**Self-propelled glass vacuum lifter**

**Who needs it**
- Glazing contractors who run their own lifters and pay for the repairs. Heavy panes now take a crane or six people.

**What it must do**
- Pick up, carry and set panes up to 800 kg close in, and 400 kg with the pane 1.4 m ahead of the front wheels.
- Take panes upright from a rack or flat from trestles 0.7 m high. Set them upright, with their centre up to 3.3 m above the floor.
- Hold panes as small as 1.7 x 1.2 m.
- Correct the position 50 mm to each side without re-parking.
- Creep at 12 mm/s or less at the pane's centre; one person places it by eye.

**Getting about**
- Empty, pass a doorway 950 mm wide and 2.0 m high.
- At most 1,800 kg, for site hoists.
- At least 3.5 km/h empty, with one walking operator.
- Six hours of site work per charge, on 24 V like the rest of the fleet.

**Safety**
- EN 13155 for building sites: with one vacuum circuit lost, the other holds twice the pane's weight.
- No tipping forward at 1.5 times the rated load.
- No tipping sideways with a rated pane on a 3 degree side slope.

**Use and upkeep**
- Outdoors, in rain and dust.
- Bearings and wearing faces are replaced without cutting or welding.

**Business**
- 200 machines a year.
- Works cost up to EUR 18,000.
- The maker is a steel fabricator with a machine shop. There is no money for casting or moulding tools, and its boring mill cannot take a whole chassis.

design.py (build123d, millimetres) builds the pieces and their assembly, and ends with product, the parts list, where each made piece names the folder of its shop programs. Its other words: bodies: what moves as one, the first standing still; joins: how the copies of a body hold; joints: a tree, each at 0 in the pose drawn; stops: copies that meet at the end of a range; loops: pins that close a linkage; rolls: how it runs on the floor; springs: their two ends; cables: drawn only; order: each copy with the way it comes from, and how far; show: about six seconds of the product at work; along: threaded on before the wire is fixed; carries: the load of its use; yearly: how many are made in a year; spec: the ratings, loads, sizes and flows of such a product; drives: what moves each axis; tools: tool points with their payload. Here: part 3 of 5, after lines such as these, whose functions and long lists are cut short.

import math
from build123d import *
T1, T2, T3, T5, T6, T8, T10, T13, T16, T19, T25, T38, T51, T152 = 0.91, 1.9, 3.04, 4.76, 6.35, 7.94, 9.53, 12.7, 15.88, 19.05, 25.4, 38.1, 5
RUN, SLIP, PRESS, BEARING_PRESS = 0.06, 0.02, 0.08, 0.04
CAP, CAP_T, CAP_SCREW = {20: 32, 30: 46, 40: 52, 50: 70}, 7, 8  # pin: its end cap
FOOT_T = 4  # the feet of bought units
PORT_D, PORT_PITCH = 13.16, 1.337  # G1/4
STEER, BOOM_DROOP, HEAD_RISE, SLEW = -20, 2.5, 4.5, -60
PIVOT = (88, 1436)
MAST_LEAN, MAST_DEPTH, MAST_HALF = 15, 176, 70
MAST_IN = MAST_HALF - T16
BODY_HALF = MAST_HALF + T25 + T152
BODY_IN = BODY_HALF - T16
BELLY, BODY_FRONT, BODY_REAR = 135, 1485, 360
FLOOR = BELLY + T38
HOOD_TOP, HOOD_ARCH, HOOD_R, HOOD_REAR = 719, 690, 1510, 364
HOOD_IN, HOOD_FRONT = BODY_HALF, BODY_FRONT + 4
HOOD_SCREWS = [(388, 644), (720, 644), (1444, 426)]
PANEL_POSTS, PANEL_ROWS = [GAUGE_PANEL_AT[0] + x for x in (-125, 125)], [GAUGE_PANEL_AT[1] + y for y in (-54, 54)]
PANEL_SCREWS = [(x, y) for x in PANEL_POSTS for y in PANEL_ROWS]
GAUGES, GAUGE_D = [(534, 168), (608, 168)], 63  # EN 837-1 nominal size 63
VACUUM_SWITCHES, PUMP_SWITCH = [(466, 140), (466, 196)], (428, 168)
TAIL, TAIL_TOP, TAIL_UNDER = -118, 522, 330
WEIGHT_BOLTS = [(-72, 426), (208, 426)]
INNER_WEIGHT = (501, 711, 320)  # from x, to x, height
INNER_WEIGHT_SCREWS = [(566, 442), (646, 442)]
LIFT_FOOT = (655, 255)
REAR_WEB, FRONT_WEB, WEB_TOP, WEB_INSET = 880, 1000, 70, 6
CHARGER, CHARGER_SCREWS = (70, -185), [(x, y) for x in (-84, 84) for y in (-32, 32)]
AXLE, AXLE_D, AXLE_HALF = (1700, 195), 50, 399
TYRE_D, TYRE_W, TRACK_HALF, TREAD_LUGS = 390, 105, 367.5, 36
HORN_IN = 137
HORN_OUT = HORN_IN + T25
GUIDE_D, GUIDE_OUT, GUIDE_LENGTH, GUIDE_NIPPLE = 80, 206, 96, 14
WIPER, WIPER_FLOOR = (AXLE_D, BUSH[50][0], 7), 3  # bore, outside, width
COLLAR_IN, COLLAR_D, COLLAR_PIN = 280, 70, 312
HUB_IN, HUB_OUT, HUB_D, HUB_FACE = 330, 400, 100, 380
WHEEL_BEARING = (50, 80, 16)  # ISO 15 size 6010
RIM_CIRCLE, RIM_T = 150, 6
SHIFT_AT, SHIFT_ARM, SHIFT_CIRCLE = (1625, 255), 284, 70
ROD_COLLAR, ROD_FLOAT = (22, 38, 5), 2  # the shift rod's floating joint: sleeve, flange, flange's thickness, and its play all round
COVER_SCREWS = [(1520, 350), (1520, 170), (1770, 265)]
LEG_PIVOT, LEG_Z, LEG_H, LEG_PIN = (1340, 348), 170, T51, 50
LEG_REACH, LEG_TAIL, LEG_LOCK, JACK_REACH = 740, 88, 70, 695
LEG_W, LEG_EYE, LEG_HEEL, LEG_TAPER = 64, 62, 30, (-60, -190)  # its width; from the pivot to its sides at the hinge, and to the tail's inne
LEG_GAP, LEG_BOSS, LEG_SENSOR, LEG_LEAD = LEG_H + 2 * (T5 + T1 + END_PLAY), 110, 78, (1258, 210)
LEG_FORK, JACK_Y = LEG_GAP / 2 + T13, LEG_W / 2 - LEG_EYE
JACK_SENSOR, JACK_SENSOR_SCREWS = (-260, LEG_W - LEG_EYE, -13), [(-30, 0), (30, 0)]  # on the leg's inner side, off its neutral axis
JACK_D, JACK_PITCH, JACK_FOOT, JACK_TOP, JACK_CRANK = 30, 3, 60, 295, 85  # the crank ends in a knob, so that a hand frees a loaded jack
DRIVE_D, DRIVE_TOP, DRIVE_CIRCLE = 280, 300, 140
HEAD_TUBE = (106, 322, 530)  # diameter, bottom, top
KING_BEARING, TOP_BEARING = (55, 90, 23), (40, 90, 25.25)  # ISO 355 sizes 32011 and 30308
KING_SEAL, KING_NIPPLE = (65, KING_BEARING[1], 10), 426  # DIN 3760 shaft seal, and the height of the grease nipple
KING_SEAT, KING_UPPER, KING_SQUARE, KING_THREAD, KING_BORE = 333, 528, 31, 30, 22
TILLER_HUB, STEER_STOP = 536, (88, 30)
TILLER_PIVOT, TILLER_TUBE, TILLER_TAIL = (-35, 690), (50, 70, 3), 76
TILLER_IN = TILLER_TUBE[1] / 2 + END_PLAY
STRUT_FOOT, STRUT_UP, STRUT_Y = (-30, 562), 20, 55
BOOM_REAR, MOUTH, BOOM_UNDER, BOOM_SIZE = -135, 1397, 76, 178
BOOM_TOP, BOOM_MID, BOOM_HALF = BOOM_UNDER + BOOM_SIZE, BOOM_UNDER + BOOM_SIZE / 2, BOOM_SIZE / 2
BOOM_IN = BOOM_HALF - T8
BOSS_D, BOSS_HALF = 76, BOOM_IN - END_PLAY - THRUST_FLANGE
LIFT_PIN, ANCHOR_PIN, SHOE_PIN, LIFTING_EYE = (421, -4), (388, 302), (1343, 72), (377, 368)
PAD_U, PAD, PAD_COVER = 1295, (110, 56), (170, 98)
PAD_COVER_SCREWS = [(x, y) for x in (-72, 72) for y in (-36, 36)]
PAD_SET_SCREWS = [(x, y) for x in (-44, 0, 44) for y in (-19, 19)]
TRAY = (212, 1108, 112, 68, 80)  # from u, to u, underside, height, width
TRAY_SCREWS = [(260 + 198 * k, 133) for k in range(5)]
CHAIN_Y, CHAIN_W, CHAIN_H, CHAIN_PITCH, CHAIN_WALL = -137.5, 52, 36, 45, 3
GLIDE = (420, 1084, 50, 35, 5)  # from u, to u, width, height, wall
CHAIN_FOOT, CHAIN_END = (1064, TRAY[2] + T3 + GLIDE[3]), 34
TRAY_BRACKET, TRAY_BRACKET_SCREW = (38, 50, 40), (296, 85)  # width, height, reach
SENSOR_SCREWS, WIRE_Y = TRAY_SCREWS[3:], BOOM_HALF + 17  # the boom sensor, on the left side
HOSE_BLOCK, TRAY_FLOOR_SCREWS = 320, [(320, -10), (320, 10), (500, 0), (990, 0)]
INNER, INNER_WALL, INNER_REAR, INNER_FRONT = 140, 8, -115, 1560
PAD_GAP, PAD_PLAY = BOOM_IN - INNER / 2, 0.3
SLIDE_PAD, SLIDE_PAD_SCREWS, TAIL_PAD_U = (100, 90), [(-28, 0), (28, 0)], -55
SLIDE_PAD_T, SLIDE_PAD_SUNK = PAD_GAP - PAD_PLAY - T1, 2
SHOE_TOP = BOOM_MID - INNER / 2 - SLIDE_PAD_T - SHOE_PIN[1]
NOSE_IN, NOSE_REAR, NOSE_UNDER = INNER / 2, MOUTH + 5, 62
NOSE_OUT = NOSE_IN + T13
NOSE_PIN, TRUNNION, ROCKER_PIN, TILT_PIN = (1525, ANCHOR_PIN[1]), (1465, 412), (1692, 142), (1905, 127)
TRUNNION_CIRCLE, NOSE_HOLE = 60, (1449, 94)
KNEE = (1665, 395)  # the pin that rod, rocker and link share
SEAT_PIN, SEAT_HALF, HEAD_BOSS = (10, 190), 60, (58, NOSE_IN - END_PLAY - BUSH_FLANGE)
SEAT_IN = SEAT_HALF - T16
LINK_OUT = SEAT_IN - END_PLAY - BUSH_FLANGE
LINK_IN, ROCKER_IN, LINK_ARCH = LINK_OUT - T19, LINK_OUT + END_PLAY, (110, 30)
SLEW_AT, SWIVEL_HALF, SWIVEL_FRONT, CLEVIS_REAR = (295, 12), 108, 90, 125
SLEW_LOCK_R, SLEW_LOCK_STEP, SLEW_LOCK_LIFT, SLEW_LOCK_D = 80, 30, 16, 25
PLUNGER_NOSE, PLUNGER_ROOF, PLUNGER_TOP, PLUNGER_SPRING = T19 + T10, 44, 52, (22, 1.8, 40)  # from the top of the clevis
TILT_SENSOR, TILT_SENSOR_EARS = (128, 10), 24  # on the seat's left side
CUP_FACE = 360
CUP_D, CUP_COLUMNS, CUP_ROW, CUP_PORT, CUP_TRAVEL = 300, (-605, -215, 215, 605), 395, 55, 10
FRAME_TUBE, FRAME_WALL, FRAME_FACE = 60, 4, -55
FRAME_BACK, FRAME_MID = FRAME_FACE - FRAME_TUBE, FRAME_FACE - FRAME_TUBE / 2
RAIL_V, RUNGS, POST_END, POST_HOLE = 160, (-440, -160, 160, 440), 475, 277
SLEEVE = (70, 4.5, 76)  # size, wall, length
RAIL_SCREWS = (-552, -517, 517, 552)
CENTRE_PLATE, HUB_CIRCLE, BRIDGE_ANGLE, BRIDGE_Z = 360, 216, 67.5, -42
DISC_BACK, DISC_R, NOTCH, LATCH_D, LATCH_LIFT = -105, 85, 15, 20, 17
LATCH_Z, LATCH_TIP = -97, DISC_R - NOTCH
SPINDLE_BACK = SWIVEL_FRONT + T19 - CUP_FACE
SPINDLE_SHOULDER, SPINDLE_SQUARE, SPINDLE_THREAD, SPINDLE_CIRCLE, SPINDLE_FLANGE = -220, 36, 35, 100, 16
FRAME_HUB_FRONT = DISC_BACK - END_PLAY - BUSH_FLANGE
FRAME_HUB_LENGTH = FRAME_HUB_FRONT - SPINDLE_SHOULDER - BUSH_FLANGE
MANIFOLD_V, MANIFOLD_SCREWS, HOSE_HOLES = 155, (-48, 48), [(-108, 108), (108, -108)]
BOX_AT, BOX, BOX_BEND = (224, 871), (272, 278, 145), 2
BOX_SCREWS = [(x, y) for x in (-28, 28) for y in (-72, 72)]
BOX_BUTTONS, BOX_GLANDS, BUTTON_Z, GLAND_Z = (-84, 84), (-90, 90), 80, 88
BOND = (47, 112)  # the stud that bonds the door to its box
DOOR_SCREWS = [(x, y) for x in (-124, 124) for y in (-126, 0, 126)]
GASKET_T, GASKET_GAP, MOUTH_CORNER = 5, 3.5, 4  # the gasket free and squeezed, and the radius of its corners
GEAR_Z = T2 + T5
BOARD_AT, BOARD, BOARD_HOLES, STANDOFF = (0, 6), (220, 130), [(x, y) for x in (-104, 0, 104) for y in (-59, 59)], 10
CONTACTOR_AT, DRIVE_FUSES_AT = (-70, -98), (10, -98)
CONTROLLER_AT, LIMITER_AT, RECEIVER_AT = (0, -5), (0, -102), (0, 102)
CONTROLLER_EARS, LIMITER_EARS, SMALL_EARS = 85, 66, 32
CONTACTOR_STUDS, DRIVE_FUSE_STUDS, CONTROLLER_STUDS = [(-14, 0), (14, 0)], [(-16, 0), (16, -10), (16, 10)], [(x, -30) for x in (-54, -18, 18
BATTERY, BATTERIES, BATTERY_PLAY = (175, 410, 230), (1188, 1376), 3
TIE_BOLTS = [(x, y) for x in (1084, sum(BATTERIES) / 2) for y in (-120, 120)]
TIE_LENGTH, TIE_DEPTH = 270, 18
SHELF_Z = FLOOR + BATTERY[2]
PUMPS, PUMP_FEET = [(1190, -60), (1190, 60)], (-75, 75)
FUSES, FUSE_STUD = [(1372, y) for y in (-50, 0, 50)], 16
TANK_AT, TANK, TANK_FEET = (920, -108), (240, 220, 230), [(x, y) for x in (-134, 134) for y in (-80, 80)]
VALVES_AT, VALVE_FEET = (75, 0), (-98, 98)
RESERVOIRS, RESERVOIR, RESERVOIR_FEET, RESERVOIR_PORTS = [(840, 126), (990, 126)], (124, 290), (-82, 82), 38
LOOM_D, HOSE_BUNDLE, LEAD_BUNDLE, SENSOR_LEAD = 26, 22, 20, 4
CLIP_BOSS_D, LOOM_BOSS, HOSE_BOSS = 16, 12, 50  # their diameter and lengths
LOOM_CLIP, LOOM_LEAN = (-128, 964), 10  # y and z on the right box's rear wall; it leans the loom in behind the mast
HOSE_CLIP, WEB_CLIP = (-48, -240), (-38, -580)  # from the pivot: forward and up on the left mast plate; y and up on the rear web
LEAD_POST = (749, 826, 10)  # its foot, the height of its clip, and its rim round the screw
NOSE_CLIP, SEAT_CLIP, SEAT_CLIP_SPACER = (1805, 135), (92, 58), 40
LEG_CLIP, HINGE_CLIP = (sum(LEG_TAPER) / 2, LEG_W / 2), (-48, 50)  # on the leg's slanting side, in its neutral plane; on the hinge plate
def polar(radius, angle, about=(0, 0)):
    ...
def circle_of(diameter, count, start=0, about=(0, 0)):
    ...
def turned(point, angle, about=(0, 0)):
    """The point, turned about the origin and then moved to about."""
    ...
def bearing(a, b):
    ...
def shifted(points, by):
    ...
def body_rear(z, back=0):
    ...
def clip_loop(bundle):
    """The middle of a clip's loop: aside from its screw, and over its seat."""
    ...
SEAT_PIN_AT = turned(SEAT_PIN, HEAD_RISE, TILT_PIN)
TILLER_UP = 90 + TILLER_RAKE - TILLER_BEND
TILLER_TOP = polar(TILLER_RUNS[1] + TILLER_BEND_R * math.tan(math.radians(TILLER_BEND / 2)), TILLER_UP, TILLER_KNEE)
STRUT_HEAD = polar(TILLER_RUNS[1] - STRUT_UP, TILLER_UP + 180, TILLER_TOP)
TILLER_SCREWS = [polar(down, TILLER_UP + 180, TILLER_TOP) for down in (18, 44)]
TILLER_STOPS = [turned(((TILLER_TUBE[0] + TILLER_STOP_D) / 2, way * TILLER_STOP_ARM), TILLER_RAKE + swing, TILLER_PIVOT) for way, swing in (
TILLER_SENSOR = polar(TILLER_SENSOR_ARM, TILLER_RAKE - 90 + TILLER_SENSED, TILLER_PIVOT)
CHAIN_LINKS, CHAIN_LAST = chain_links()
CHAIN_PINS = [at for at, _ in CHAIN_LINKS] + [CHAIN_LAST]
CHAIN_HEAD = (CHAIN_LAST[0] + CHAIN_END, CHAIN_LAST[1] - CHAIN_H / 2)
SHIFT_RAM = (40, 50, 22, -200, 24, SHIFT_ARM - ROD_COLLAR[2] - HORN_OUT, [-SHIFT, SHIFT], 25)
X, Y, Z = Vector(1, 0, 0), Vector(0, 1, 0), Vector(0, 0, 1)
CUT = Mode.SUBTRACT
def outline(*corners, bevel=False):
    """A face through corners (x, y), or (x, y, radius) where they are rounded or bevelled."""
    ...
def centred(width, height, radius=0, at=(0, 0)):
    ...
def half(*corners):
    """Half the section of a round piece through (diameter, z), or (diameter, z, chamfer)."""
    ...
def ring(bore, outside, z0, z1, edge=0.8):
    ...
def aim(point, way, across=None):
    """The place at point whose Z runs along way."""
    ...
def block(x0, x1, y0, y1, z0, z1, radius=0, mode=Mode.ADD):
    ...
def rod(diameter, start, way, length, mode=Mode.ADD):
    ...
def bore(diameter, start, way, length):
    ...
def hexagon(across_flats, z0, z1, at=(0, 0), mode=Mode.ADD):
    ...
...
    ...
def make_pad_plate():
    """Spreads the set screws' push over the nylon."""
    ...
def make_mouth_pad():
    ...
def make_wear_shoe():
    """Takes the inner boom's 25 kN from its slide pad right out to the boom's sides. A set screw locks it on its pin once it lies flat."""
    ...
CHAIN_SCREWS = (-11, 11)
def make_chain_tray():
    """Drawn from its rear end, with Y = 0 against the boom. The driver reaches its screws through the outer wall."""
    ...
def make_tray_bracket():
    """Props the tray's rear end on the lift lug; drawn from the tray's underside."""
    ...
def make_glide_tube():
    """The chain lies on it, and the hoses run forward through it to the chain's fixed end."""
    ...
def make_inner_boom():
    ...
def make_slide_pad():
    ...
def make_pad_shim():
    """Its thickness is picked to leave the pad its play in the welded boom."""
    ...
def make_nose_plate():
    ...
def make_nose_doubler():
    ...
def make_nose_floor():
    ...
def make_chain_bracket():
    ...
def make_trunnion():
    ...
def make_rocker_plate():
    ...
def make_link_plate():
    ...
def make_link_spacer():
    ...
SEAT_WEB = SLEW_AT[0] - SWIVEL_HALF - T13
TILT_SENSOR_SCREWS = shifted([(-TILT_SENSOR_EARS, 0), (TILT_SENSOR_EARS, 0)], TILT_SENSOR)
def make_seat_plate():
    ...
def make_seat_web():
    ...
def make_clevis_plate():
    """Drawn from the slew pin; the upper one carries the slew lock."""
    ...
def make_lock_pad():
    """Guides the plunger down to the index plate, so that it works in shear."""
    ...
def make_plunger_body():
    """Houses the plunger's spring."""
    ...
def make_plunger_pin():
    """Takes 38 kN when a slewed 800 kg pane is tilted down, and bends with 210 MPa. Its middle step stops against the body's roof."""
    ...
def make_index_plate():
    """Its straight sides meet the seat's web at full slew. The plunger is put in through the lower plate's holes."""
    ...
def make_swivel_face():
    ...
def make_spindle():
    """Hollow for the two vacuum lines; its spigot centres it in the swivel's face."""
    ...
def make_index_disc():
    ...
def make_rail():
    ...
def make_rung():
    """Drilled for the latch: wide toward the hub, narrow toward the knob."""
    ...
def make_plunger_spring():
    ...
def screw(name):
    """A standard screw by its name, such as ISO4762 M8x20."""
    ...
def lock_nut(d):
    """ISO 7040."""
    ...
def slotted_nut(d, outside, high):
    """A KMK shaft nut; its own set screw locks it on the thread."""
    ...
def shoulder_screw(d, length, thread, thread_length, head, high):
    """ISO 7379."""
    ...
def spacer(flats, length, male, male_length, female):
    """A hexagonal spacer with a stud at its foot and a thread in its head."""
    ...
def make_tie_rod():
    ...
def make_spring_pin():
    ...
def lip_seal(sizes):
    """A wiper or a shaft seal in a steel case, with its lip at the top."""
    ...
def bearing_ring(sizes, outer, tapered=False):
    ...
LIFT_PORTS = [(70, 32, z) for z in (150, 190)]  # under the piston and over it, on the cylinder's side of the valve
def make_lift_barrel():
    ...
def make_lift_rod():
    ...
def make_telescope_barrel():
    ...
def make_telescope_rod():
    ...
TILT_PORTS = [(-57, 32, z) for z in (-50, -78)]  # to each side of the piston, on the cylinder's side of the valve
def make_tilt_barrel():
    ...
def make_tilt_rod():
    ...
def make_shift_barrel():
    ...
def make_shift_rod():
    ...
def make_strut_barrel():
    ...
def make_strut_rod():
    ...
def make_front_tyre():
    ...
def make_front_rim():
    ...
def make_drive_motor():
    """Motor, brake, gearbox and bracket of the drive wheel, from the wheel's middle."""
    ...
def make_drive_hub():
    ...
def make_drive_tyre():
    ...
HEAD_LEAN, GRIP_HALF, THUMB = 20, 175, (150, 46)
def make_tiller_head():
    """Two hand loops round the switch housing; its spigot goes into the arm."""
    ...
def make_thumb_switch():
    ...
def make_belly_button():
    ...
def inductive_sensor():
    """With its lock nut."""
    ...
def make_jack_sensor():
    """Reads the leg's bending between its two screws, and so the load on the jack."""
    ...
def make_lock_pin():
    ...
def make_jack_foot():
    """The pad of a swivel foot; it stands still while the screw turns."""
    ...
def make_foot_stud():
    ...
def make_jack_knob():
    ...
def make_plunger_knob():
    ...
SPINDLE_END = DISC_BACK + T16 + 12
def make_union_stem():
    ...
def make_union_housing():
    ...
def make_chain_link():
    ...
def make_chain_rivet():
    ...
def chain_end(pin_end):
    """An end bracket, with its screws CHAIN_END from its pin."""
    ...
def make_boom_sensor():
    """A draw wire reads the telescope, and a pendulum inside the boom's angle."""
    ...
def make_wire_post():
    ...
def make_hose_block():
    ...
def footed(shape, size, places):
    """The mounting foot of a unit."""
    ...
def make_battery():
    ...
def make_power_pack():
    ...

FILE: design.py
VALVE_SECTIONS = (-72, -36, 0, 36, 72)  # the last is the flow regulator, with one coil


def make_valve_block():
    with BuildPart() as part:
        footed(centred(50, 216, 4), 8, [(0, y) for y in VALVE_FEET])
        block(-40, 40, -90, 90, 0, 60, 3)
        for at in [(x, y) for y in VALVE_SECTIONS for x in (-20, 20)][:-1]:
            rod(34, (*at, 60), Z, 62)
    return part.part


def make_vacuum_pump():
    with BuildPart() as part:
        footed(centred(168, 50, 5), 5, [(x, 0) for x in PUMP_FEET])
        block(0, 64, -32, 32, 0, 72, 6)
        rod(58, (0, 0, 36), -X, 64)
        rod(76, (32, 0, 72), Z, 20)
        for at in circle_of(60, 4, 45, (32, 0)):
            rod(8, (*at, 92), Z, 3)
    return part.part


PORTS = [(RESERVOIR_PORTS, 0), (-RESERVOIR_PORTS, 0), (0, RESERVOIR_PORTS)]  # for the pump, for the cups and for the pump's cut-out


def make_reservoir():
    diameter, height = RESERVOIR
    with BuildPart() as part:
        footed(centred(50, 186, 6), 8, [(0, y) for y in RESERVOIR_FEET])
        revolve(half((0, 0), (diameter, 0, 4), (diameter, height, 4), (0, height), (0, height - 12), (diameter - 5, height - 12), (diameter - 5, 5), (0, 5)), Axis.Z)
        for at in PORTS:
            bore(PORT_D, (*at, height), -Z, 12)
    return part.part


def fitting(flats, diameter, height):
    """A unit that screws into a G1/4 port."""
    with BuildPart() as part:
        rod(PORT_D, (0, 0, 0), -Z, 10)
        hexagon(flats, 0, 12)
        revolve(ring(0, diameter, 12, height, 2), Axis.Z)
    return part.part


VALVE_OUTLET, FILTER_LENGTH = (0, -18, 30), 58
FILTER_TAPS = [(0, 24, z) for z in (26, 46)]  # on the cups' side: for the switch and for the gauge


def make_vacuum_filter():
    with BuildPart() as part:
        add(fitting(22, 32, FILTER_LENGTH))
        for at in FILTER_TAPS:
            rod(8, at, -Y, at[1])
    return part.part


def make_release_valve():
    """A pulse on one winding joins reservoir and cups; one on the other shuts the reservoir and lets air into the cups. Without current it stays as it is."""
    with BuildPart() as part:
        rod(PORT_D, (0, 0, 0), -Z, 10)
        hexagon(19, 0, 12)
        block(-18, 18, -18, 18, 12, 48, 3)
        rod(32, (0, 0, 48), Z, 28)
        rod(12, (0, 18, 30), Y, 10)  # air inlet
        bore(PORT_D, VALVE_OUTLET, Y, 12)
    return part.part


def panel_unit(face, rise, back):
    """A unit for a 22 mm hole: its face as (diameter, z) corners, and its body behind the panel."""
    with BuildPart() as part:
        revolve(half((0, -back), (22, -back), (22, 0), *face, (0, rise)), Axis.Z)
    return part.part


def make_panel_nut():
    with BuildPart() as part:
        hexagon(28, 0, 6)
        bore(22, (0, 0, 0), Z, 6)
    return part.part


def make_vacuum_gauge():
    with BuildPart() as part:
        revolve(half((0, -28), (GAUGE_D, -28, 1), (GAUGE_D, 0), (68, 0), (66, 9), (58, 9), (58, 6), (0, 6)), Axis.Z)
        rod(12, (0, 0, -28), -Z, 12)
    return part.part


def make_grommet():
    """Its sleeve is tied round the cables, and takes their pull."""
    with BuildPart() as part:
        revolve(half((42, -12), (46, -12), (48, -3), (58, -3, 1), (58, 0), (50, 0), (50, T2), (58, T2), (58, T2 + 3, 1), (42, T2 + 3)), Axis.Z)
    return part.part


def eared(ear, length, width, height, studs=()):
    """A small unit on two screws, with its terminal studs on top."""
    with BuildPart() as part:
        footed(centred(2 * ear + 12, min(width, 30), 3), 4, [(-ear, 0), (ear, 0)])
        block(-length / 2, length / 2, -width / 2, width / 2, 0, height, 3)
        for at in studs:
            rod(10, (*at, height), Z, 10)
    return part.part


def fuse_holder():
    return eared(SMALL_EARS, 52, 30, 44, [(-FUSE_STUD, 0), (FUSE_STUD, 0)])


def make_charger():
    with BuildPart() as part:
        footed(centred(184, 84, 5), 6, CHARGER_SCREWS)
        extrude(Plane.XZ * outline((-74, 0), (74, 0), (68, 50, 8), (-68, 50, 8)), 50, both=True)
        for y in range(-42, 43, 12):
            block(-60, 60, y - 1.5, y + 1.5, 50, 60)
        block(-74, -56, -12, 12, 20, 37, 0, CUT)  # IEC 60320 C14 inlet
    return part.part


# ---------------------------------------------------------------- Where the pieces stand
def xyz(point, y=0):
    """A point of the side view."""
    return Vector(point[0], y, point[1])


def swung(frame, at, angle):
    return frame * Pos(xyz(at)) * Rot(0, -angle, 0)


def upright(frame, y):
    """A plate drawn in the side view; it fills y less its thickness to y."""
    return frame * Pos(0, y, 0) * Rot(90, 0, 0)


def both(frame, inner, thickness):
    return [upright(frame, -inner), upright(frame, inner + thickness)]


def outward(frame, at, y):
    """Right and left, with Z pointing out."""
    return [frame * aim(xyz(at, side * y), side * Y, X) for side in (-1, 1)]


def along(frame, a, b, y=0):
    way = xyz(b) - xyz(a)
    return frame * aim(xyz(a, y), way, Y.cross(way))


def spread(places, points, z=0):
    return [place * Pos(*at, z) for place in places for at in points]


def lifted(places, z):
    return spread(places, [(0, 0)], z)


def two_ends(place, reach):
    return [place * Rot(180, 0, 0) * Pos(0, 0, reach), place * Pos(0, 0, reach)]


def sideways(points, y):
    return [outward(WORLD, at, y)[side] for side in (0, 1) for at in points]


WORLD, FLIP = Location(), Rot(180, 0, 0)
STEERING = Rot(0, 0, STEER)
BOOM = swung(WORLD, PIVOT, -BOOM_DROOP)

HEAD = swung(BOOM, TILT_PIN, HEAD_RISE)
ROCKER_AT = swung(BOOM, ROCKER_PIN, bearing(ROCKER_PIN, KNEE))
LINK_AT = swung(BOOM, KNEE, bearing(KNEE, SEAT_PIN_AT))
SLEW_AXIS = HEAD * Pos(xyz(SLEW_AT))
SWIVEL = SLEW_AXIS * Rot(0, 0, SLEW)
FRAME = SWIVEL * aim((CUP_FACE, 0, 0), X, Y)
MAST = swung(WORLD, PIVOT, MAST_LEAN)
LIFT_AT = along(WORLD, LIFT_FOOT, turned(LIFT_PIN, -BOOM_DROOP, PIVOT))
TELESCOPE_AT, TILT_AT = along(BOOM, ANCHOR_PIN, NOSE_PIN), along(BOOM, TRUNNION, KNEE)
SHIFT_PLACE = aim(xyz(SHIFT_AT, HORN_OUT), Y, X)
SHIFT_ARM_AT = aim(xyz(AXLE, SHIFT_ARM), Y, xyz(SHIFT_AT) - xyz(AXLE))
STRUT_AT = along(STEERING, STRUT_FOOT, STRUT_HEAD, STRUT_Y)
DRIVE_AT = STEERING * Pos(0, 0, DRIVE_D / 2)
TILLER_HEAD = along(STEERING, TILLER_TOP, polar(1, TILLER_UP, TILLER_TOP))
GRIPS = TILLER_HEAD * Rot(0, HEAD_LEAN, 0)
WHEELS = outward(WORLD, AXLE, 0)
LEGS = [Pos(LEG_PIVOT[0], -LEG_PIVOT[1], LEG_Z), Pos(*LEG_PIVOT, LEG_Z) * FLIP]
LEG_AXES = [Pos(LEG_PIVOT[0], side * LEG_PIVOT[1], LEG_Z) for side in (-1, 1)]
LEG_SENSORS = [leg * aim((-LEG_HEEL - T10, LEG_SENSOR, 0), -X, Y) for leg in LEGS]
JACK_SENSORS = [leg * aim(JACK_SENSOR, Y, X) for leg in LEGS]
JACKS = [Pos(LEG_PIVOT[0] - JACK_REACH, side * (LEG_PIVOT[1] - JACK_Y), 0) * Rot(0, 0, -90 * side) for side in (-1, 1)]
GUIDES = [aim(xyz(AXLE, side * (GUIDE_OUT - GUIDE_LENGTH)), side * Y, -Z) for side in (-1, 1)]
KING_BEARING_AT, TOP_BEARING_AT = Pos(0, 0, KING_SEAT), Pos(0, 0, KING_UPPER) * FLIP
BOXES = [aim(xyz(BOX_AT, -MAST_HALF), -Y, X), aim(xyz(BOX_AT, MAST_HALF), Y, -X)]
BUTTONS = [box * aim((x, BOX[1] / 2, BUTTON_Z), Y) for box in BOXES for x in BOX_BUTTONS]
GLANDS = [box * aim((x, -BOX[1] / 2, GLAND_Z), Y) for box in BOXES for x in BOX_GLANDS]
BONDS = [box * aim((BOX[0] / 2, *BOND), X) for box in BOXES]
PAD_SEATS = [*outward(BOOM, (PAD_U, BOOM_MID), BOOM_HALF), BOOM * Pos(PAD_U, 0, BOOM_TOP) * Rot(0, 0, 90)]
BOOM_SENSOR = outward(BOOM, SENSOR_SCREWS[0], BOOM_HALF)[1] * Pos(math.dist(*SENSOR_SCREWS) / 2, 0)
TAIL_PADS = [BOOM * aim(xyz((TAIL_PAD_U, BOOM_MID)) + way * INNER / 2, way, X) for way in (-Y, Y, Z, -Z)]
SLIDE_PADS = [*lifted(TAIL_PADS, T1), BOOM * Pos(xyz(SHOE_PIN) + SHOE_TOP * Z)]
CHAIN = upright(BOOM, CHAIN_Y)
LINKS = [CHAIN * Pos(*polar(CHAIN_PITCH / 2, way, at)) * Rot(0, 0, way) for at, way in CHAIN_LINKS]
PORT_SIDE = (0, 0, 180, 180, 0, 0, 0, 180)
CUPS = [FRAME * Pos(s, v) * Rot(0, 0, PORT_SIDE[4 * row + k]) for row, v in enumerate((CUP_ROW, -CUP_ROW)) for k, s in enumerate(CUP_COLUMNS)]
SLEEVES = [FRAME * Pos(s, v, FRAME_BACK + SLEEVE[0] / 2 - SLEEVE[1]) for s in CUP_COLUMNS[::3] for v in (RAIL_V, -RAIL_V)]
PLUGS = [FRAME * aim((s, side * POST_END, FRAME_MID), side * Y, X) for side in (1, -1) for s in CUP_COLUMNS]
MANIFOLDS = [FRAME * aim((0, side * MANIFOLD_V, FRAME_BACK - T13), -Z, X) for side in (1, -1)]
LATCH = FRAME * aim((0, 0, LATCH_Z), X)
BRIDGE = FRAME * Rot(0, 0, BRIDGE_ANGLE)
TILT_SENSOR_AT = outward(HEAD, TILT_SENSOR, SEAT_HALF)[1]
PLUNGER = SLEW_AXIS * Pos(-SLEW_LOCK_R, 0, BOOM_IN + T19)
TANK_PLACE = Pos(*TANK_AT, FLOOR) * Rot(0, 0, 180)
VALVES = TANK_PLACE * Pos(*VALVES_AT, TANK[2])
TANKS = [Pos(*at, FLOOR) for at in RESERVOIRS]
RELEASE_VALVES = spread(TANKS, PORTS[1:2], RESERVOIR[1])
FILTERS = [valve * aim(VALVE_OUTLET, -Y, X) for valve in RELEASE_VALVES]
CHARGER_PLACE = Pos(*CHARGER, TAIL_TOP - 2)
INNER_WEIGHT_AT = upright(WORLD, T51 - BODY_IN)
# The clips' seats, with X from the screw toward the loop
LOOM_CLIP_AT = aim((BOX_AT[0] - BOX[0] / 2 - LOOM_BOSS, *LOOM_CLIP), -X, (0, *polar(1, -LOOM_LEAN)))
HOSE_CLIPS = [MAST * aim(xyz(HOSE_CLIP, MAST_HALF + HOSE_BOSS), Y, -X), BOOM * aim(xyz(TRAY_BRACKET_SCREW, BOOM_HALF + T13), Y, -Z)]
LEAD_CLIPS = [STEERING * aim((-clip_loop(LEAD_BUNDLE)[1], clip_loop(LEAD_BUNDLE)[0], LEAD_POST[1]), X, -Y), MAST * aim((WEB_INSET - MAST_DEPTH / 2, *WEB_CLIP), -X, Y)]
TILT_CLIPS = [BOOM * aim(xyz(NOSE_CLIP, NOSE_OUT), Y, xyz(polar(1, 30))), HEAD * aim(xyz(SEAT_CLIP, SEAT_HALF + SEAT_CLIP_SPACER), Y, xyz(polar(1, 60)))]
LEG_CLIPS = [leg * aim(LEG_CLIP, polar(1, LEG_SLANT + 90), (*polar(1, LEG_SLANT + 180), up)) for leg, up in zip(LEGS, (1, -1))]
HINGE_CLIPS = [leg * aim((*HINGE_CLIP, up * LEG_FORK), up * Z, polar(1, 45)) for leg, up in zip(LEGS, (1, -1))]

# Every pin: its copy, its middle, half its fork, its diameter, and the body that holds it
PINS = [
    ("Boom pin-1", upright(BOOM, 0), BOOM_HALF + T13, 40, "boom"),
    ("Boom pin-2", upright(BOOM, 0) * Pos(*LIFT_PIN), BOOM_HALF + T13, 40, "boom"),
    ("Foot pin-1", upright(WORLD, 0) * Pos(*LIFT_FOOT), MAST_HALF, 40, "chassis"),
    ("Slew pin-1", SLEW_AXIS, BOOM_IN + T19, 40, "seat"),
    ("Tip pin-1", upright(BOOM, 0) * Pos(*TILT_PIN), NOSE_OUT, 30, "inner boom"),
    ("Tip pin-2", upright(BOOM, 0) * Pos(*ROCKER_PIN), NOSE_OUT, 30, "inner boom"),
    ("Knee pin-1", upright(BOOM, 0) * Pos(*KNEE), ROCKER_IN + T16, 30, "rocker"),
    ("Seat pin-1", upright(HEAD, 0) * Pos(*SEAT_PIN), SEAT_HALF, 30, "seat"),
    ("Shoe pin-1", upright(BOOM, 0) * Pos(*SHOE_PIN), BOOM_HALF, 20, "boom"),
    ("Anchor pin-1", upright(BOOM, 0) * Pos(*ANCHOR_PIN), BOOM_HALF + T13, 20, "boom"),
    ("Nose pin-1", upright(BOOM, 0) * Pos(*NOSE_PIN), NOSE_OUT + T5, 20, "inner boom"),
    ("Leg pin-1", LEG_AXES[0], LEG_FORK, LEG_PIN, "chassis"),
    ("Leg pin-2", LEG_AXES[1], LEG_FORK, LEG_PIN, "chassis"),
]
PIN_AT = {name: place for name, place, *_ in PINS}
# The middles of the bosses, with X toward the grease nipple
PIVOT_BOSSES = [upright(MAST, 0) * Rot(0, 0, 180), SWIVEL * Rot(0, 0, 90)]
HEAD_BOSSES = [upright(HEAD, 0) * Rot(0, 0, -90), PIN_AT["Tip pin-2"] * Rot(0, 0, 20)]
FRAME_HUB = FRAME * Pos(0, 0, FRAME_HUB_FRONT - FRAME_HUB_LENGTH / 2)
NIPPLES = [place * aim((outside / 2, 0, 0), X) for places, outside in ((PIVOT_BOSSES, BOSS_D), (HEAD_BOSSES, HEAD_BOSS[0]), ([FRAME_HUB, *lifted(GUIDES, GUIDE_NIPPLE)], GUIDE_D),
                                                                             ([Pos(0, 0, KING_NIPPLE) * Rot(0, 0, 180)], HEAD_TUBE[0])) for place in places]
CAPS = {size: [end for _, place, reach, d, _ in PINS if d == size for end in two_ends(place, reach)] for size in CAP}

# Screws of class 8.8 or better. Those without a lock nut go in with medium thread locker, the pads' set screws too.
SCREWS = {
    "Cap screw": "ISO10642 M8x20", "Weight bolt": "ISO4762 M20x180", "Inner weight screw": "ISO7380 M8x30", "Hood screw": "ISO7380 M6x16", "Cover screw": "ISO7380 M6x16",
    "Panel screw": "ISO7380 M4x10", "Box screw": "ISO7380 M8x20", "Door screw": "ISO7380 M5x16", "Board screw": "ISO4762 M3x6", "Gear screw": "ISO4762 M4x8", "Pump screw": "ISO7380 M5x10",
    "Foot screw": "ISO4762 M8x16", "Charger screw": "ISO4762 M6x16", "Shift screw": "ISO4762 M8x30", "Rod screw": "ISO4017 M12x50", "Axle screw": "ISO4017 M16x35", "Rim screw": "ISO4017 M10x16",
    "Bond screw": "ISO7380 M5x12", "Sensor screw": "ISO7380 M6x10", "Bracket screw": "ISO7380 M6x12", "Drive screw": "ISO4762 M12x30", "Tiller head screw": "ISO7380 M6x16", "Pad cover screw": "ISO7380 M8x16",
    "Pad set screw": "ISO4026 M8x8", "Shoe screw": "ISO4026 M8x12", "Tray screw": "ISO7380 M6x10", "Tray floor screw": "ISO7380 M4x8", "Chain screw": "ISO7380 M4x10", "Slide pad screw": "ISO10642 M8x20",
    "Nose screw": "ISO7380 M8x12", "Trunnion screw": "ISO7380 M8x20", "Spindle screw": "ISO4762 M12x35", "Hub bolt": "ISO4017 M10x25", "Post screw": "ISO7380 M10x20",
    "Manifold screw": "ISO4762 M6x35", "Bridge screw": "ISO7380 M8x16", "Union screw": "ISO7380 M5x12", "Jack sensor screw": "ISO4762 M6x16", "Rail screw": "ISO4017 M8x16",
    "Clip screw": "ISO7380 M6x10", "Sensor clip screw": "ISO7380 M4x8",
}


def copies(piece, places):
    return [place * piece for place in places]


def screws(name, places):
    return copies(screw(SCREWS[name]), places)


if __name__ == "__main__":
    assembly = Compound(children=[
        # Chassis
        Pos(0, 0, BELLY) * make_base_plate(),  # Base plate-1
        *copies(make_side_panel(), both(WORLD, BODY_IN, T16)),  # Side panel
        aim((BODY_FRONT - T16, 0, 0), X, Y) * make_front_wall(),  # Front wall-1
        *copies(make_rear_wall(), [aim(xyz(body_rear(FLOOR, -6), y), xyz(polar(1, MAST_LEAN)), Y) for y in (-BODY_IN, MAST_HALF)]),  # Rear wall
        *copies(make_mast_plate(), both(WORLD, MAST_IN, T16)),  # Mast plate
        *copies(make_foot_eye(), outward(WORLD, LIFT_FOOT, MAST_IN)),  # Foot eye
        MAST * aim((MAST_DEPTH / 2 - WEB_INSET - T10, 0, -WEB_TOP), X, -Z) * make_front_web(),  # Front web-1
        MAST * aim((WEB_INSET - MAST_DEPTH / 2, 0, -WEB_TOP), X, -Z) * make_rear_web(),  # Rear web-1
        *copies(make_pivot_boss(), lifted(PIVOT_BOSSES, -BOSS_HALF)),  # Pivot boss
        *copies(make_pivot_bush(), two_ends(upright(BOOM, 0), BOSS_HALF) + two_ends(SWIVEL, BOSS_HALF)),  # Pivot bush
        Pos(0, 0, TAIL_TOP - T13) * make_tail_deck(),  # Tail deck-1
        Pos(0, 0, TAIL_UNDER) * make_tail_floor(),  # Tail floor-1
        aim((TAIL + WEB_INSET, 0, 0), X, Y) * make_tail_end(),  # Tail end-1
        Pos(0, 0, HEAD_TUBE[1]) * make_head_tube(),  # Head tube-1
        Pos(STEER_STOP[0] + 12.5, 0, TAIL_UNDER) * FLIP * make_steering_stop(),  # Steering stop-1
        *copies(make_tail_cheek(), both(WORLD, MAST_HALF, T25)),  # Tail cheek
        *copies(make_axle_horn(), both(WORLD, HORN_IN, T25)),  # Axle horn
        *copies(make_guide_boss(), GUIDES),  # Guide boss
        *copies(make_guide_bush(), lifted(GUIDES, GUIDE_LENGTH)),  # Guide bush
        *copies(lip_seal(WIPER), lifted(GUIDES, GUIDE_LENGTH + WIPER_FLOOR) + [guide * Pos(0, 0, WIPER[2]) * FLIP for guide in GUIDES]),  # Axle wiper
        *copies(make_leg_plate(), [leg * Pos(0, 0, z) for leg in LEGS for z in (-LEG_FORK, LEG_GAP / 2)]),  # Leg plate
        *copies(make_leg_bush(), [leg * Pos(0, 0, z) for leg in LEGS for z in (-LEG_FORK, LEG_GAP / 2)]),  # Leg bush
        *copies(make_lock_bush(), [leg * Pos(*at, z) for leg in LEGS for z in (-LEG_FORK, LEG_GAP / 2) for at in ((LEG_LOCK, 0), (0, LEG_LOCK))]),  # Lock bush
        *copies(make_leg_washer(), [leg * Pos(0, 0, z) for leg in LEGS for z in (-LEG_GAP / 2, LEG_GAP / 2 - T1)]),  # Leg washer
        *copies(make_leg_stop(), [leg * aim((-LEG_HEEL - T10, 0, 0), X, Y) for leg in LEGS]),  # Leg stop
        *copies(inductive_sensor(), LEG_SENSORS),  # Leg sensor
        *copies(make_panel_post(), [aim((x - T10 / 2, 0, 0), X, Y) for x in PANEL_POSTS]),  # Panel post
        # Weights and covers
        *copies(make_tail_weight(), both(WORLD, MAST_HALF + T25, T152)),  # Tail weight
        *copies(make_weight_washer(), sideways(WEIGHT_BOLTS, BODY_HALF)),  # Weight washer
        *screws("Weight bolt", sideways(WEIGHT_BOLTS, BODY_HALF + T6)),  # Weight bolt
        *copies(make_inner_weight(), [INNER_WEIGHT_AT, Pos(sum(INNER_WEIGHT[:2]), 0, 0) * Rot(0, 0, 180) * INNER_WEIGHT_AT]),  # Inner weight
        *screws("Inner weight screw", sideways(INNER_WEIGHT_SCREWS, BODY_HALF)),  # Inner weight screw
        WORLD * make_hood_top(),  # Hood top-1
        *copies(make_hood_side(), both(WORLD, HOOD_IN, T3)),  # Hood side
        *screws("Hood screw", sideways(HOOD_SCREWS, HOOD_IN + T3)),  # Hood screw
        WORLD * make_cover_top(),  # Cover top-1
        *copies(make_cover_side(), both(WORLD, HORN_OUT, T3)),  # Cover side
        *screws("Cover screw", sideways(COVER_SCREWS, HORN_OUT + T3)),  # Cover screw
        # Controls
        *copies(make_control_box(), BOXES),  # Control box
        *copies(make_box_roof(), [box * aim((0, BOX[1] / 2, 0), -Y, X) for box in BOXES]),  # Box roof
        *copies(make_box_floor(), [box * aim((0, T2 - BOX[1] / 2, 0), -Y, X) for box in BOXES]),  # Box floor
        *copies(make_door_frame(), lifted(BOXES, BOX[2] - GASKET_GAP - T6)),  # Door frame
        *copies(make_door_gasket(), lifted(BOXES, BOX[2] - GASKET_GAP)),  # Door gasket
        *screws("Bond screw", BONDS),  # Bond screw
        *copies(lock_nut(5), [bond * Pos(0, 0, -T2) * FLIP for bond in BONDS]),  # Bond nut
        *copies(make_box_door(), lifted(BOXES, BOX[2])),  # Box door
        *screws("Door screw", spread(BOXES, DOOR_SCREWS, BOX[2] + T3)),  # Door screw
        BOXES[0] * Pos(0, 0, T2) * make_relay_panel(),  # Relay panel-1
        BOXES[1] * Pos(0, 0, T2) * make_drive_panel(),  # Drive panel-1
        *screws("Box screw", spread(BOXES, BOX_SCREWS, GEAR_Z)),  # Box screw
        *copies(spacer(5.5, STANDOFF, 3, 4.5, 3), spread(BOXES[:1], shifted(BOARD_HOLES, BOARD_AT), GEAR_Z)),  # Board spacer
        BOXES[0] * Pos(*BOARD_AT, GEAR_Z + STANDOFF) * make_relay_board(),  # Relay board-1
        *screws("Board screw", spread(BOXES[:1], shifted(BOARD_HOLES, BOARD_AT), GEAR_Z + STANDOFF + 1.6)),  # Board screw
        BOXES[0] * Pos(*CONTACTOR_AT, GEAR_Z) * eared(SMALL_EARS, 52, 50, 44, CONTACTOR_STUDS),  # Contactor-1
        BOXES[0] * Pos(*DRIVE_FUSES_AT, GEAR_Z) * eared(SMALL_EARS, 52, 36, 44, DRIVE_FUSE_STUDS),  # Drive fuses-1
        BOXES[1] * Pos(*CONTROLLER_AT, GEAR_Z) * eared(CONTROLLER_EARS, 156, 100, 44, CONTROLLER_STUDS),  # Traction controller-1
        BOXES[1] * Pos(*LIMITER_AT, GEAR_Z) * eared(LIMITER_EARS, 120, 44, 34),  # Load limiter-1
        BOXES[1] * Pos(*RECEIVER_AT, GEAR_Z) * eared(SMALL_EARS, 52, 44, 36),  # Radio receiver-1
        *screws("Gear screw", spread(BOXES[:1], CONTACTOR_SCREWS, GEAR_Z + FOOT_T) + spread(BOXES[1:], DRIVEGEAR_SCREWS, GEAR_Z + FOOT_T) + spread([WORLD], FUSE_SCREWS, SHELF_Z + T6 + FOOT_T)),  # Gear screw
        BUTTONS[0] * panel_unit([(30, 0), (30, 8, 2), (12, 8), (12, 16)], 16, 40),  # Key switch-1
        BUTTONS[1] * panel_unit([(29, 0), (29, 14, 2), (22, 14), (22, 34), (44, 44), (44, 54, 4)], 54, 45),  # Stop button-1
        BUTTONS[2] * panel_unit([(44, 0), (44, 34, 4), (12, 34), (10, 78, 2)], 78, 20),  # Aerial-1
        BUTTONS[3] * panel_unit([(30, 0), (30, 16, 4)], 16, 40),  # Alarm-1
        *copies(make_panel_nut(), [button * Pos(0, 0, -T2) * FLIP for button in BUTTONS] + [Pos(*at, HOOD_TOP) * FLIP for at in (*VACUUM_SWITCHES, PUMP_SWITCH)]),  # Panel nut
        *copies(make_grommet(), GLANDS),  # Grommet
        CHARGER_PLACE * make_charger(),  # Charger-1
        *screws("Charger screw", spread([CHARGER_PLACE], CHARGER_SCREWS, FOOT_T)),  # Charger screw
        # Under the hood
        *copies(make_battery(), [Pos(x, 0, FLOOR) for x in BATTERIES]),  # Battery
        Pos(0, 0, SHELF_Z) * make_battery_shelf(),  # Battery shelf-1
        Pos(0, 0, FLOOR) * make_battery_frame(),  # Battery frame-1
        *copies(make_tie_rod(), spread([WORLD], TIE_BOLTS, FLOOR - TIE_DEPTH + TIE_LENGTH)),  # Tie rod
        *copies(lock_nut(8), spread([WORLD], TIE_BOLTS, SHELF_Z + T6)),  # Tie nut
        Pos(*FUSES[0], SHELF_Z + T6) * fuse_holder(),  # Main fuse-1
        Pos(*FUSES[1], SHELF_Z + T6) * fuse_holder(),  # Charge fuse-1
        Pos(*FUSES[2], SHELF_Z + T6) * fuse_holder(),  # Control fuse-1
        *copies(make_vacuum_pump(), spread([WORLD], PUMPS, SHELF_Z + T6)),  # Vacuum pump
        *screws("Pump screw", spread([WORLD], PUMP_SCREWS, SHELF_Z + T6 + FOOT_T)),  # Pump screw
        TANK_PLACE * make_power_pack(),  # Power pack-1
        VALVES * make_valve_block(),  # Valve block-1
        *copies(make_reservoir(), TANKS),  # Reservoir
        *screws("Foot screw", spread([TANK_PLACE], TANK_FEET, FOOT_T) + spread(TANKS, [(0, y) for y in RESERVOIR_FEET], FOOT_T) + spread([VALVES], [(0, y) for y in VALVE_FEET], FOOT_T)),  # Foot screw
        *copies(fitting(17, 18, 48), spread(TANKS, PORTS[:1], RESERVOIR[1])),  # Check valve
        *copies(fitting(22, 28, 56), spread(TANKS, PORTS[2:], RESERVOIR[1])),  # Pump cut-out
        *copies(make_release_valve(), RELEASE_VALVES),  # Release valve
        *copies(make_vacuum_filter(), FILTERS),  # Vacuum filter
        Pos(0, 0, HOOD_TOP) * make_gauge_panel(),  # Gauge panel-1
        *screws("Panel screw", spread([WORLD], PANEL_SCREWS, HOOD_TOP + T3)),  # Panel screw
        *copies(make_vacuum_gauge(), spread([WORLD], GAUGES, HOOD_TOP + T3)),  # Vacuum gauge
        *copies(panel_unit([(28, 0), (28, 8, 2), (10, 8), (10, 22, 1)], 22, 44), spread([WORLD], VACUUM_SWITCHES, HOOD_TOP + T3)),  # Vacuum switch
        Pos(*PUMP_SWITCH, HOOD_TOP + T3) * panel_unit([(28, 0), (28, 8, 2), (14, 8), (14, 18, 1)], 18, 44),  # Pump switch-1
        # Front axle
        WHEELS[1] * make_axle(),  # Axle-1
        *copies(make_axle_collar(), lifted(WHEELS, COLLAR_IN)),  # Axle collar
        *copies(make_spring_pin(), [Pos(xyz(AXLE, side * COLLAR_PIN) - Z * COLLAR_D / 2) for side in (-1, 1)]),  # Collar pin
        SHIFT_ARM_AT * make_shift_arm(),  # Shift arm-1
        SHIFT_PLACE * make_shift_barrel(),  # Shift barrel-1
        SHIFT_PLACE * make_shift_rod(),  # Shift rod-1
        *screws("Shift screw", spread([SHIFT_PLACE], circle_of(SHIFT_CIRCLE, 4, -6), 12)),  # Shift screw
        *copies(make_rod_collar(), two_ends(aim(xyz(SHIFT_AT, SHIFT_ARM + ROD_SLEEVE), -Y), -ROD_SLEEVE)),  # Rod collar
        *screws("Rod screw", lifted([SHIFT_PLACE], SHIFT_RAM[5] + 2 * (ROD_COLLAR[2] + ROD_SLEEVE))),  # Rod screw
        *copies(make_wheel_hub(), lifted(WHEELS, HUB_IN)),  # Wheel hub
        *copies(make_wheel_flange(), lifted(WHEELS, HUB_FACE - T10)),  # Wheel flange
        *copies(bearing_ring(WHEEL_BEARING, False), [wheel * Pos(0, 0, y) for wheel in WHEELS for y in (HUB_IN, HUB_OUT - WHEEL_BEARING[2])]),  # Wheel bearing inner
        *copies(bearing_ring(WHEEL_BEARING, True), [wheel * Pos(0, 0, y) for wheel in WHEELS for y in (HUB_IN, HUB_OUT - WHEEL_BEARING[2])]),  # Wheel bearing outer
        *copies(make_bearing_spacer(), lifted(WHEELS, HUB_IN + WHEEL_BEARING[2])),  # Bearing spacer
        *copies(make_axle_washer(), lifted(WHEELS, HUB_OUT)),  # Axle washer
        *screws("Axle screw", lifted(WHEELS, HUB_OUT + T6)),  # Axle screw
        *copies(make_front_rim(), lifted(WHEELS, TRACK_HALF)),  # Front rim
        *copies(make_front_tyre(), lifted(WHEELS, TRACK_HALF)),  # Front tyre
        *screws("Rim screw", spread(WHEELS, circle_of(RIM_CIRCLE, 6, 30), HUB_FACE + RIM_T)),  # Rim screw
        # Outriggers
        *copies(make_leg(), lifted(LEGS, -LEG_H / 2)),  # Leg
        *copies(make_leg_boss(), [end for axis in LEG_AXES for end in two_ends(axis, LEG_H / 2)]),  # Leg boss
        *copies(make_jack_sensor(), JACK_SENSORS),  # Jack sensor
        *screws("Jack sensor screw", spread(JACK_SENSORS, JACK_SENSOR_SCREWS, 6)),  # Jack sensor screw
        *copies(make_lock_pin(), spread(LEG_AXES, [(LEG_LOCK, 0)], LEG_FORK)),  # Lock pin
        *copies(make_jack_screw(), lifted(JACKS, JACK_TOP - JACK_LENGTH)),  # Jack screw
        *copies(make_jack_crank(), lifted(JACKS, JACK_TOP)),  # Jack crank
        *copies(make_jack_knob(), spread(JACKS, [(JACK_CRANK, 0)], JACK_TOP + T10)),  # Jack knob
        *copies(make_foot_stud(), lifted(JACKS, JACK_FOOT)),  # Foot stud
        *copies(make_jack_foot(), lifted(JACKS, JACK_FOOT)),  # Jack foot

        # Steering
        DRIVE_AT * make_drive_motor(),  # Drive motor-1
        upright(DRIVE_AT, 0) * make_drive_hub(),  # Drive hub-1
        *copies(make_drive_tyre(), outward(DRIVE_AT, (0, 0), 0)),  # Drive tyre
        STEERING * Pos(0, 0, DRIVE_TOP) * make_kingpin(),  # Kingpin-1
        STEERING * Pos(0, 0, DRIVE_TOP) * make_kingpin_flange(),  # Kingpin flange-1
        *screws("Drive screw", spread([STEERING], circle_of(DRIVE_CIRCLE, 4, 45), DRIVE_TOP + T16)),  # Drive screw
        KING_BEARING_AT * bearing_ring(KING_BEARING, False, True),  # King bearing inner-1
        KING_BEARING_AT * bearing_ring(KING_BEARING, True, True),  # King bearing outer-1
        TOP_BEARING_AT * bearing_ring(TOP_BEARING, False, True),  # Top bearing inner-1
        TOP_BEARING_AT * bearing_ring(TOP_BEARING, True, True),  # Top bearing outer-1
        Pos(0, 0, HEAD_TUBE[1]) * lip_seal(KING_SEAL),  # King seal-1
        Pos(0, 0, KING_UPPER) * make_dust_cap(),  # Dust cap-1
        STEERING * Pos(0, 0, TILLER_HUB) * make_tiller_hub(),  # Tiller hub-1
        STEERING * Pos(0, 0, TILLER_HUB + T19) * slotted_nut(KING_THREAD, 45, 9),  # Kingpin nut-1
        *copies(make_tiller_cheek(), both(STEERING, TILLER_IN, T10)),  # Tiller cheek
        *copies(make_tiller_stop(), spread([upright(STEERING, 0)], TILLER_STOPS)),  # Tiller stop
        outward(STEERING, TILLER_SENSOR, TILLER_IN + T10)[1] * inductive_sensor(),  # Tiller sensor-1
        STEERING * make_tiller_arm(),  # Tiller arm-1
        outward(STEERING, STRUT_HEAD, TILLER_TUBE[1] / 2)[1] * make_strut_boss(),  # Strut boss-1
        outward(STEERING, TILLER_PIVOT, TILLER_IN + T10)[0] * screw("ISO4014 M12x110"),  # Tiller bolt-1
        outward(STEERING, TILLER_PIVOT, TILLER_IN + T10)[1] * lock_nut(12),  # Tiller nut-1
        STRUT_AT * make_strut_barrel(),  # Gas spring barrel-1
        STRUT_AT * make_strut_rod(),  # Gas spring rod-1
        *copies(shoulder_screw(8, 20, 6, 11, 13, 5.5), [outward(STEERING, at, TILLER_IN + T10 + 20)[1] for at in (STRUT_FOOT, STRUT_HEAD)]),  # Strut screw
        TILLER_HEAD * make_tiller_head(),  # Tiller head-1
        *copies(make_thumb_switch(), both(GRIPS * Pos(0, 0, THUMB[0]), THUMB[1], 26)),  # Thumb switch
        upright(GRIPS * Pos(0, 0, 205), 0) * make_belly_button(),  # Belly button-1
        *screws("Tiller head screw", [outward(STEERING, at, TILLER_TUBE[1] / 2)[1] for at in TILLER_SCREWS]),  # Tiller head screw
        # Outer boom
        LIFT_AT * make_lift_barrel(),  # Lift barrel-1
        LIFT_AT * make_lift_rod(),  # Lift rod-1
        *copies(fitting(19, 24, 50), [LIFT_AT * aim(at, Y) for at in LIFT_PORTS] + [TILT_AT * aim(at, Y) for at in TILT_PORTS]),  # Pressure sensor
        *copies(make_boom_side(), both(BOOM, BOOM_IN, T8)),  # Boom side
        BOOM * Pos(0, 0, BOOM_TOP - T8) * make_boom_roof(),  # Boom roof-1
        BOOM * Pos(0, 0, BOOM_UNDER) * make_boom_floor(),  # Boom floor-1
        BOOM * aim((BOOM_REAR + WEB_INSET, 0, BOOM_MID), X, Y) * make_boom_end(),  # Boom end-1
        *copies(make_pivot_ring(), outward(BOOM, (0, 0), BOOM_HALF)),  # Pivot ring
        *copies(make_lift_lug(), both(BOOM, BOOM_HALF, T13)),  # Lift lug
        *copies(make_anchor_lug(), both(BOOM, BOOM_HALF, T13)),  # Anchor lug
        *copies(make_side_ring(), outward(BOOM, (1159, BOOM_MID), BOOM_HALF)),  # Side ring
        *copies(make_mouth_pad(), lifted(PAD_SEATS, PAD_PLAY - PAD_GAP - T8)),  # Mouth pad
        *copies(make_pad_plate(), lifted(PAD_SEATS, -T3)),  # Pad plate
        *copies(make_pad_cover(), PAD_SEATS),  # Pad cover
        *screws("Pad cover screw", spread(PAD_SEATS, PAD_COVER_SCREWS, T8)),  # Pad cover screw
        *screws("Pad set screw", spread(PAD_SEATS[:2], PAD_SET_SCREWS, 8) + spread(PAD_SEATS[2:], [at for at in PAD_SET_SCREWS if at[0]], 8)),  # Pad set screw
        PIN_AT["Shoe pin-1"] * make_wear_shoe(),  # Wear shoe-1
        *screws("Shoe screw", [PIN_AT["Shoe pin-1"] * aim((0, -(20 - RUN) / 2 - 12, 0), -Y)]),  # Shoe screw
        BOOM * Pos(TRAY[0], -BOOM_HALF, TRAY[2]) * make_chain_tray(),  # Chain tray-1
        *screws("Tray screw", [outward(BOOM, at, BOOM_HALF + T3)[0] for at in TRAY_SCREWS]),  # Tray screw
        BOOM * Pos(TRAY_BRACKET_SCREW[0], -BOOM_HALF - T13, TRAY[2]) * make_tray_bracket(),  # Tray bracket-1
        *screws("Bracket screw", outward(BOOM, TRAY_BRACKET_SCREW, BOOM_HALF + T13 + T3)[:1]),  # Bracket screw
        BOOM_SENSOR * make_boom_sensor(),  # Boom sensor-1
        *screws("Sensor screw", [outward(BOOM, at, BOOM_HALF + FOOT_T)[1] for at in SENSOR_SCREWS]),  # Sensor screw
        BOOM * Pos(0, CHAIN_Y, CHAIN_FOOT[1] - GLIDE[3] / 2) * make_glide_tube(),  # Glide tube-1
        BOOM * Pos(HOSE_BLOCK, CHAIN_Y, TRAY[2] + T3) * make_hose_block(),  # Hose block-1
        *screws("Tray floor screw", [BOOM * Pos(u, CHAIN_Y + y, TRAY[2]) * FLIP for u, y in TRAY_FLOOR_SCREWS]),  # Tray floor screw
        CHAIN * Pos(*CHAIN_LINKS[0][0]) * Pos(CHAIN_PITCH / 2, 0) * chain_end(False),  # Chain foot-1
        *copies(make_chain_link(), LINKS),  # Chain link
        CHAIN * Pos(*CHAIN_LAST) * Pos(CHAIN_PITCH / 2, 0) * chain_end(True),  # Chain head-1
        *copies(make_chain_rivet(), [end for at in CHAIN_PINS for end in two_ends(CHAIN * Pos(*at), CHAIN_W / 2 + 0.3)]),  # Chain rivet
        *screws("Chain screw", [BOOM * Pos(xyz(end, CHAIN_Y + y) + FOOT_T * Z) for end in (CHAIN_FOOT, CHAIN_HEAD) for y in CHAIN_SCREWS]),  # Chain screw
        TELESCOPE_AT * make_telescope_barrel(),  # Telescope barrel-1
        TELESCOPE_AT * make_telescope_rod(),  # Telescope rod-1
        # Inner boom
        BOOM * Pos(0, 0, BOOM_MID) * make_inner_boom(),  # Inner boom-1
        *copies(make_pad_shim(), TAIL_PADS),  # Pad shim
        *copies(make_slide_pad(), SLIDE_PADS),  # Slide pad
        *screws("Slide pad screw", spread(SLIDE_PADS, SLIDE_PAD_SCREWS, SLIDE_PAD_T - SLIDE_PAD_SUNK)),  # Slide pad screw
        *copies(make_nose_plate(), both(BOOM, NOSE_IN, T13)),  # Nose plate
        *copies(make_nose_doubler(), both(BOOM, NOSE_OUT, T5)),  # Nose doubler
        BOOM * Pos(0, 0, BOOM_MID - INNER / 2 - T8) * make_nose_floor(),  # Nose floor-1
        *screws("Nose screw", outward(BOOM, NOSE_HOLE, NOSE_OUT)[:1]),  # Nose screw
        outward(BOOM, NOSE_HOLE, NOSE_OUT)[1] * make_wire_post(),  # Wire post-1
        BOOM * Pos(CHAIN_HEAD[0], 0, CHAIN_HEAD[1] - T8) * make_chain_bracket(),  # Chain bracket-1
        *copies(make_trunnion(), outward(BOOM, TRUNNION, NOSE_OUT)),  # Trunnion
        *screws("Trunnion screw", spread(outward(BOOM, TRUNNION, NOSE_OUT), circle_of(TRUNNION_CIRCLE, 4), 8)),  # Trunnion screw
        # Head
        TILT_AT * make_tilt_barrel(),  # Tilt barrel-1
        TILT_AT * make_tilt_rod(),  # Tilt rod-1
        *copies(make_rocker_plate(), both(ROCKER_AT, ROCKER_IN, T16)),  # Rocker plate
        *copies(make_head_boss(), lifted(HEAD_BOSSES, -HEAD_BOSS[1])),  # Head boss
        *copies(make_link_plate(), both(LINK_AT, LINK_IN, T19)),  # Link plate
        upright(LINK_AT, 0) * Pos(*LINK_ARCH) * make_link_spacer(),  # Link spacer-1
        *copies(make_head_bush(), outward(BOOM, TILT_PIN, HEAD_BOSS[1]) + outward(BOOM, ROCKER_PIN, HEAD_BOSS[1])),  # Head bush
        *copies(bush(30), outward(HEAD, SEAT_PIN, LINK_OUT) + outward(BOOM, KNEE, -LINK_IN)[::-1]),  # Link bush
        *copies(make_seat_plate(), both(HEAD, SEAT_IN, T16)),  # Seat plate
        HEAD * aim((SEAT_WEB, 0, SLEW_AT[1]), X, Y) * make_seat_web(),  # Seat web-1
        TILT_SENSOR_AT * eared(TILT_SENSOR_EARS, 36, 30, 20),  # Tilt sensor-1
        *screws("Gear screw", [outward(HEAD, at, SEAT_HALF + FOOT_T)[1] for at in TILT_SENSOR_SCREWS]),  # Gear screw
        *copies(make_clevis_plate(), [SLEW_AXIS * Pos(0, 0, z) for z in (-BOOM_IN - T19, BOOM_IN)]),  # Clevis plate
        PLUNGER * Pos(0, 0, -PLUNGER_NOSE) * make_lock_pad(),  # Lock pad-1
        PLUNGER * make_plunger_body(),  # Plunger body-1
        PLUNGER * make_plunger_pin(),  # Plunger pin-1
        PLUNGER * Pos(0, 0, PLUNGER_ROOF - PLUNGER_SPRING[2]) * make_plunger_spring(),  # Plunger spring-1
        PLUNGER * Pos(0, 0, PLUNGER_TOP) * make_plunger_knob(),  # Plunger knob-1
        *copies(make_index_plate(), [SWIVEL * Pos(0, 0, z) for z in (MAST_IN, -MAST_HALF)]),  # Index plate
        SWIVEL * aim((SWIVEL_FRONT, 0, 0), X, Y) * make_swivel_face(),  # Swivel face-1
        FRAME * Pos(0, 0, SPINDLE_BACK) * make_spindle(),  # Spindle-1
        *screws("Spindle screw", spread([FRAME], circle_of(SPINDLE_CIRCLE, 6), SPINDLE_BACK + SPINDLE_FLANGE)),  # Spindle screw
        FRAME * Pos(0, 0, DISC_BACK) * make_index_disc(),  # Index disc-1
        FRAME * Pos(0, 0, DISC_BACK + T16) * slotted_nut(SPINDLE_THREAD, 52, 9),  # Spindle nut-1
        FRAME * Pos(0, 0, SPINDLE_END) * make_union_stem(),  # Union stem-1
        BRIDGE * Pos(0, 0, SPINDLE_END) * make_union_housing(),  # Union housing-1
        # Cup frame
        *copies(make_rail(), [FRAME * Pos(0, v, FRAME_MID) * Rot(0, 0, 90) for v in (RAIL_V, -RAIL_V)]),  # Rail
        *screws("Rail screw", [FRAME * aim((s, v + side * FRAME_TUBE / 2, FRAME_MID), side * Y, X) for side in (1, -1) for v in (RAIL_V, -RAIL_V) for s in RAIL_SCREWS]),  # Rail screw
        *copies(make_rung(), [FRAME * Pos(s, 0, FRAME_MID) * Rot(0, 0, 180 * (s < 0)) for s in RUNGS]),  # Rung
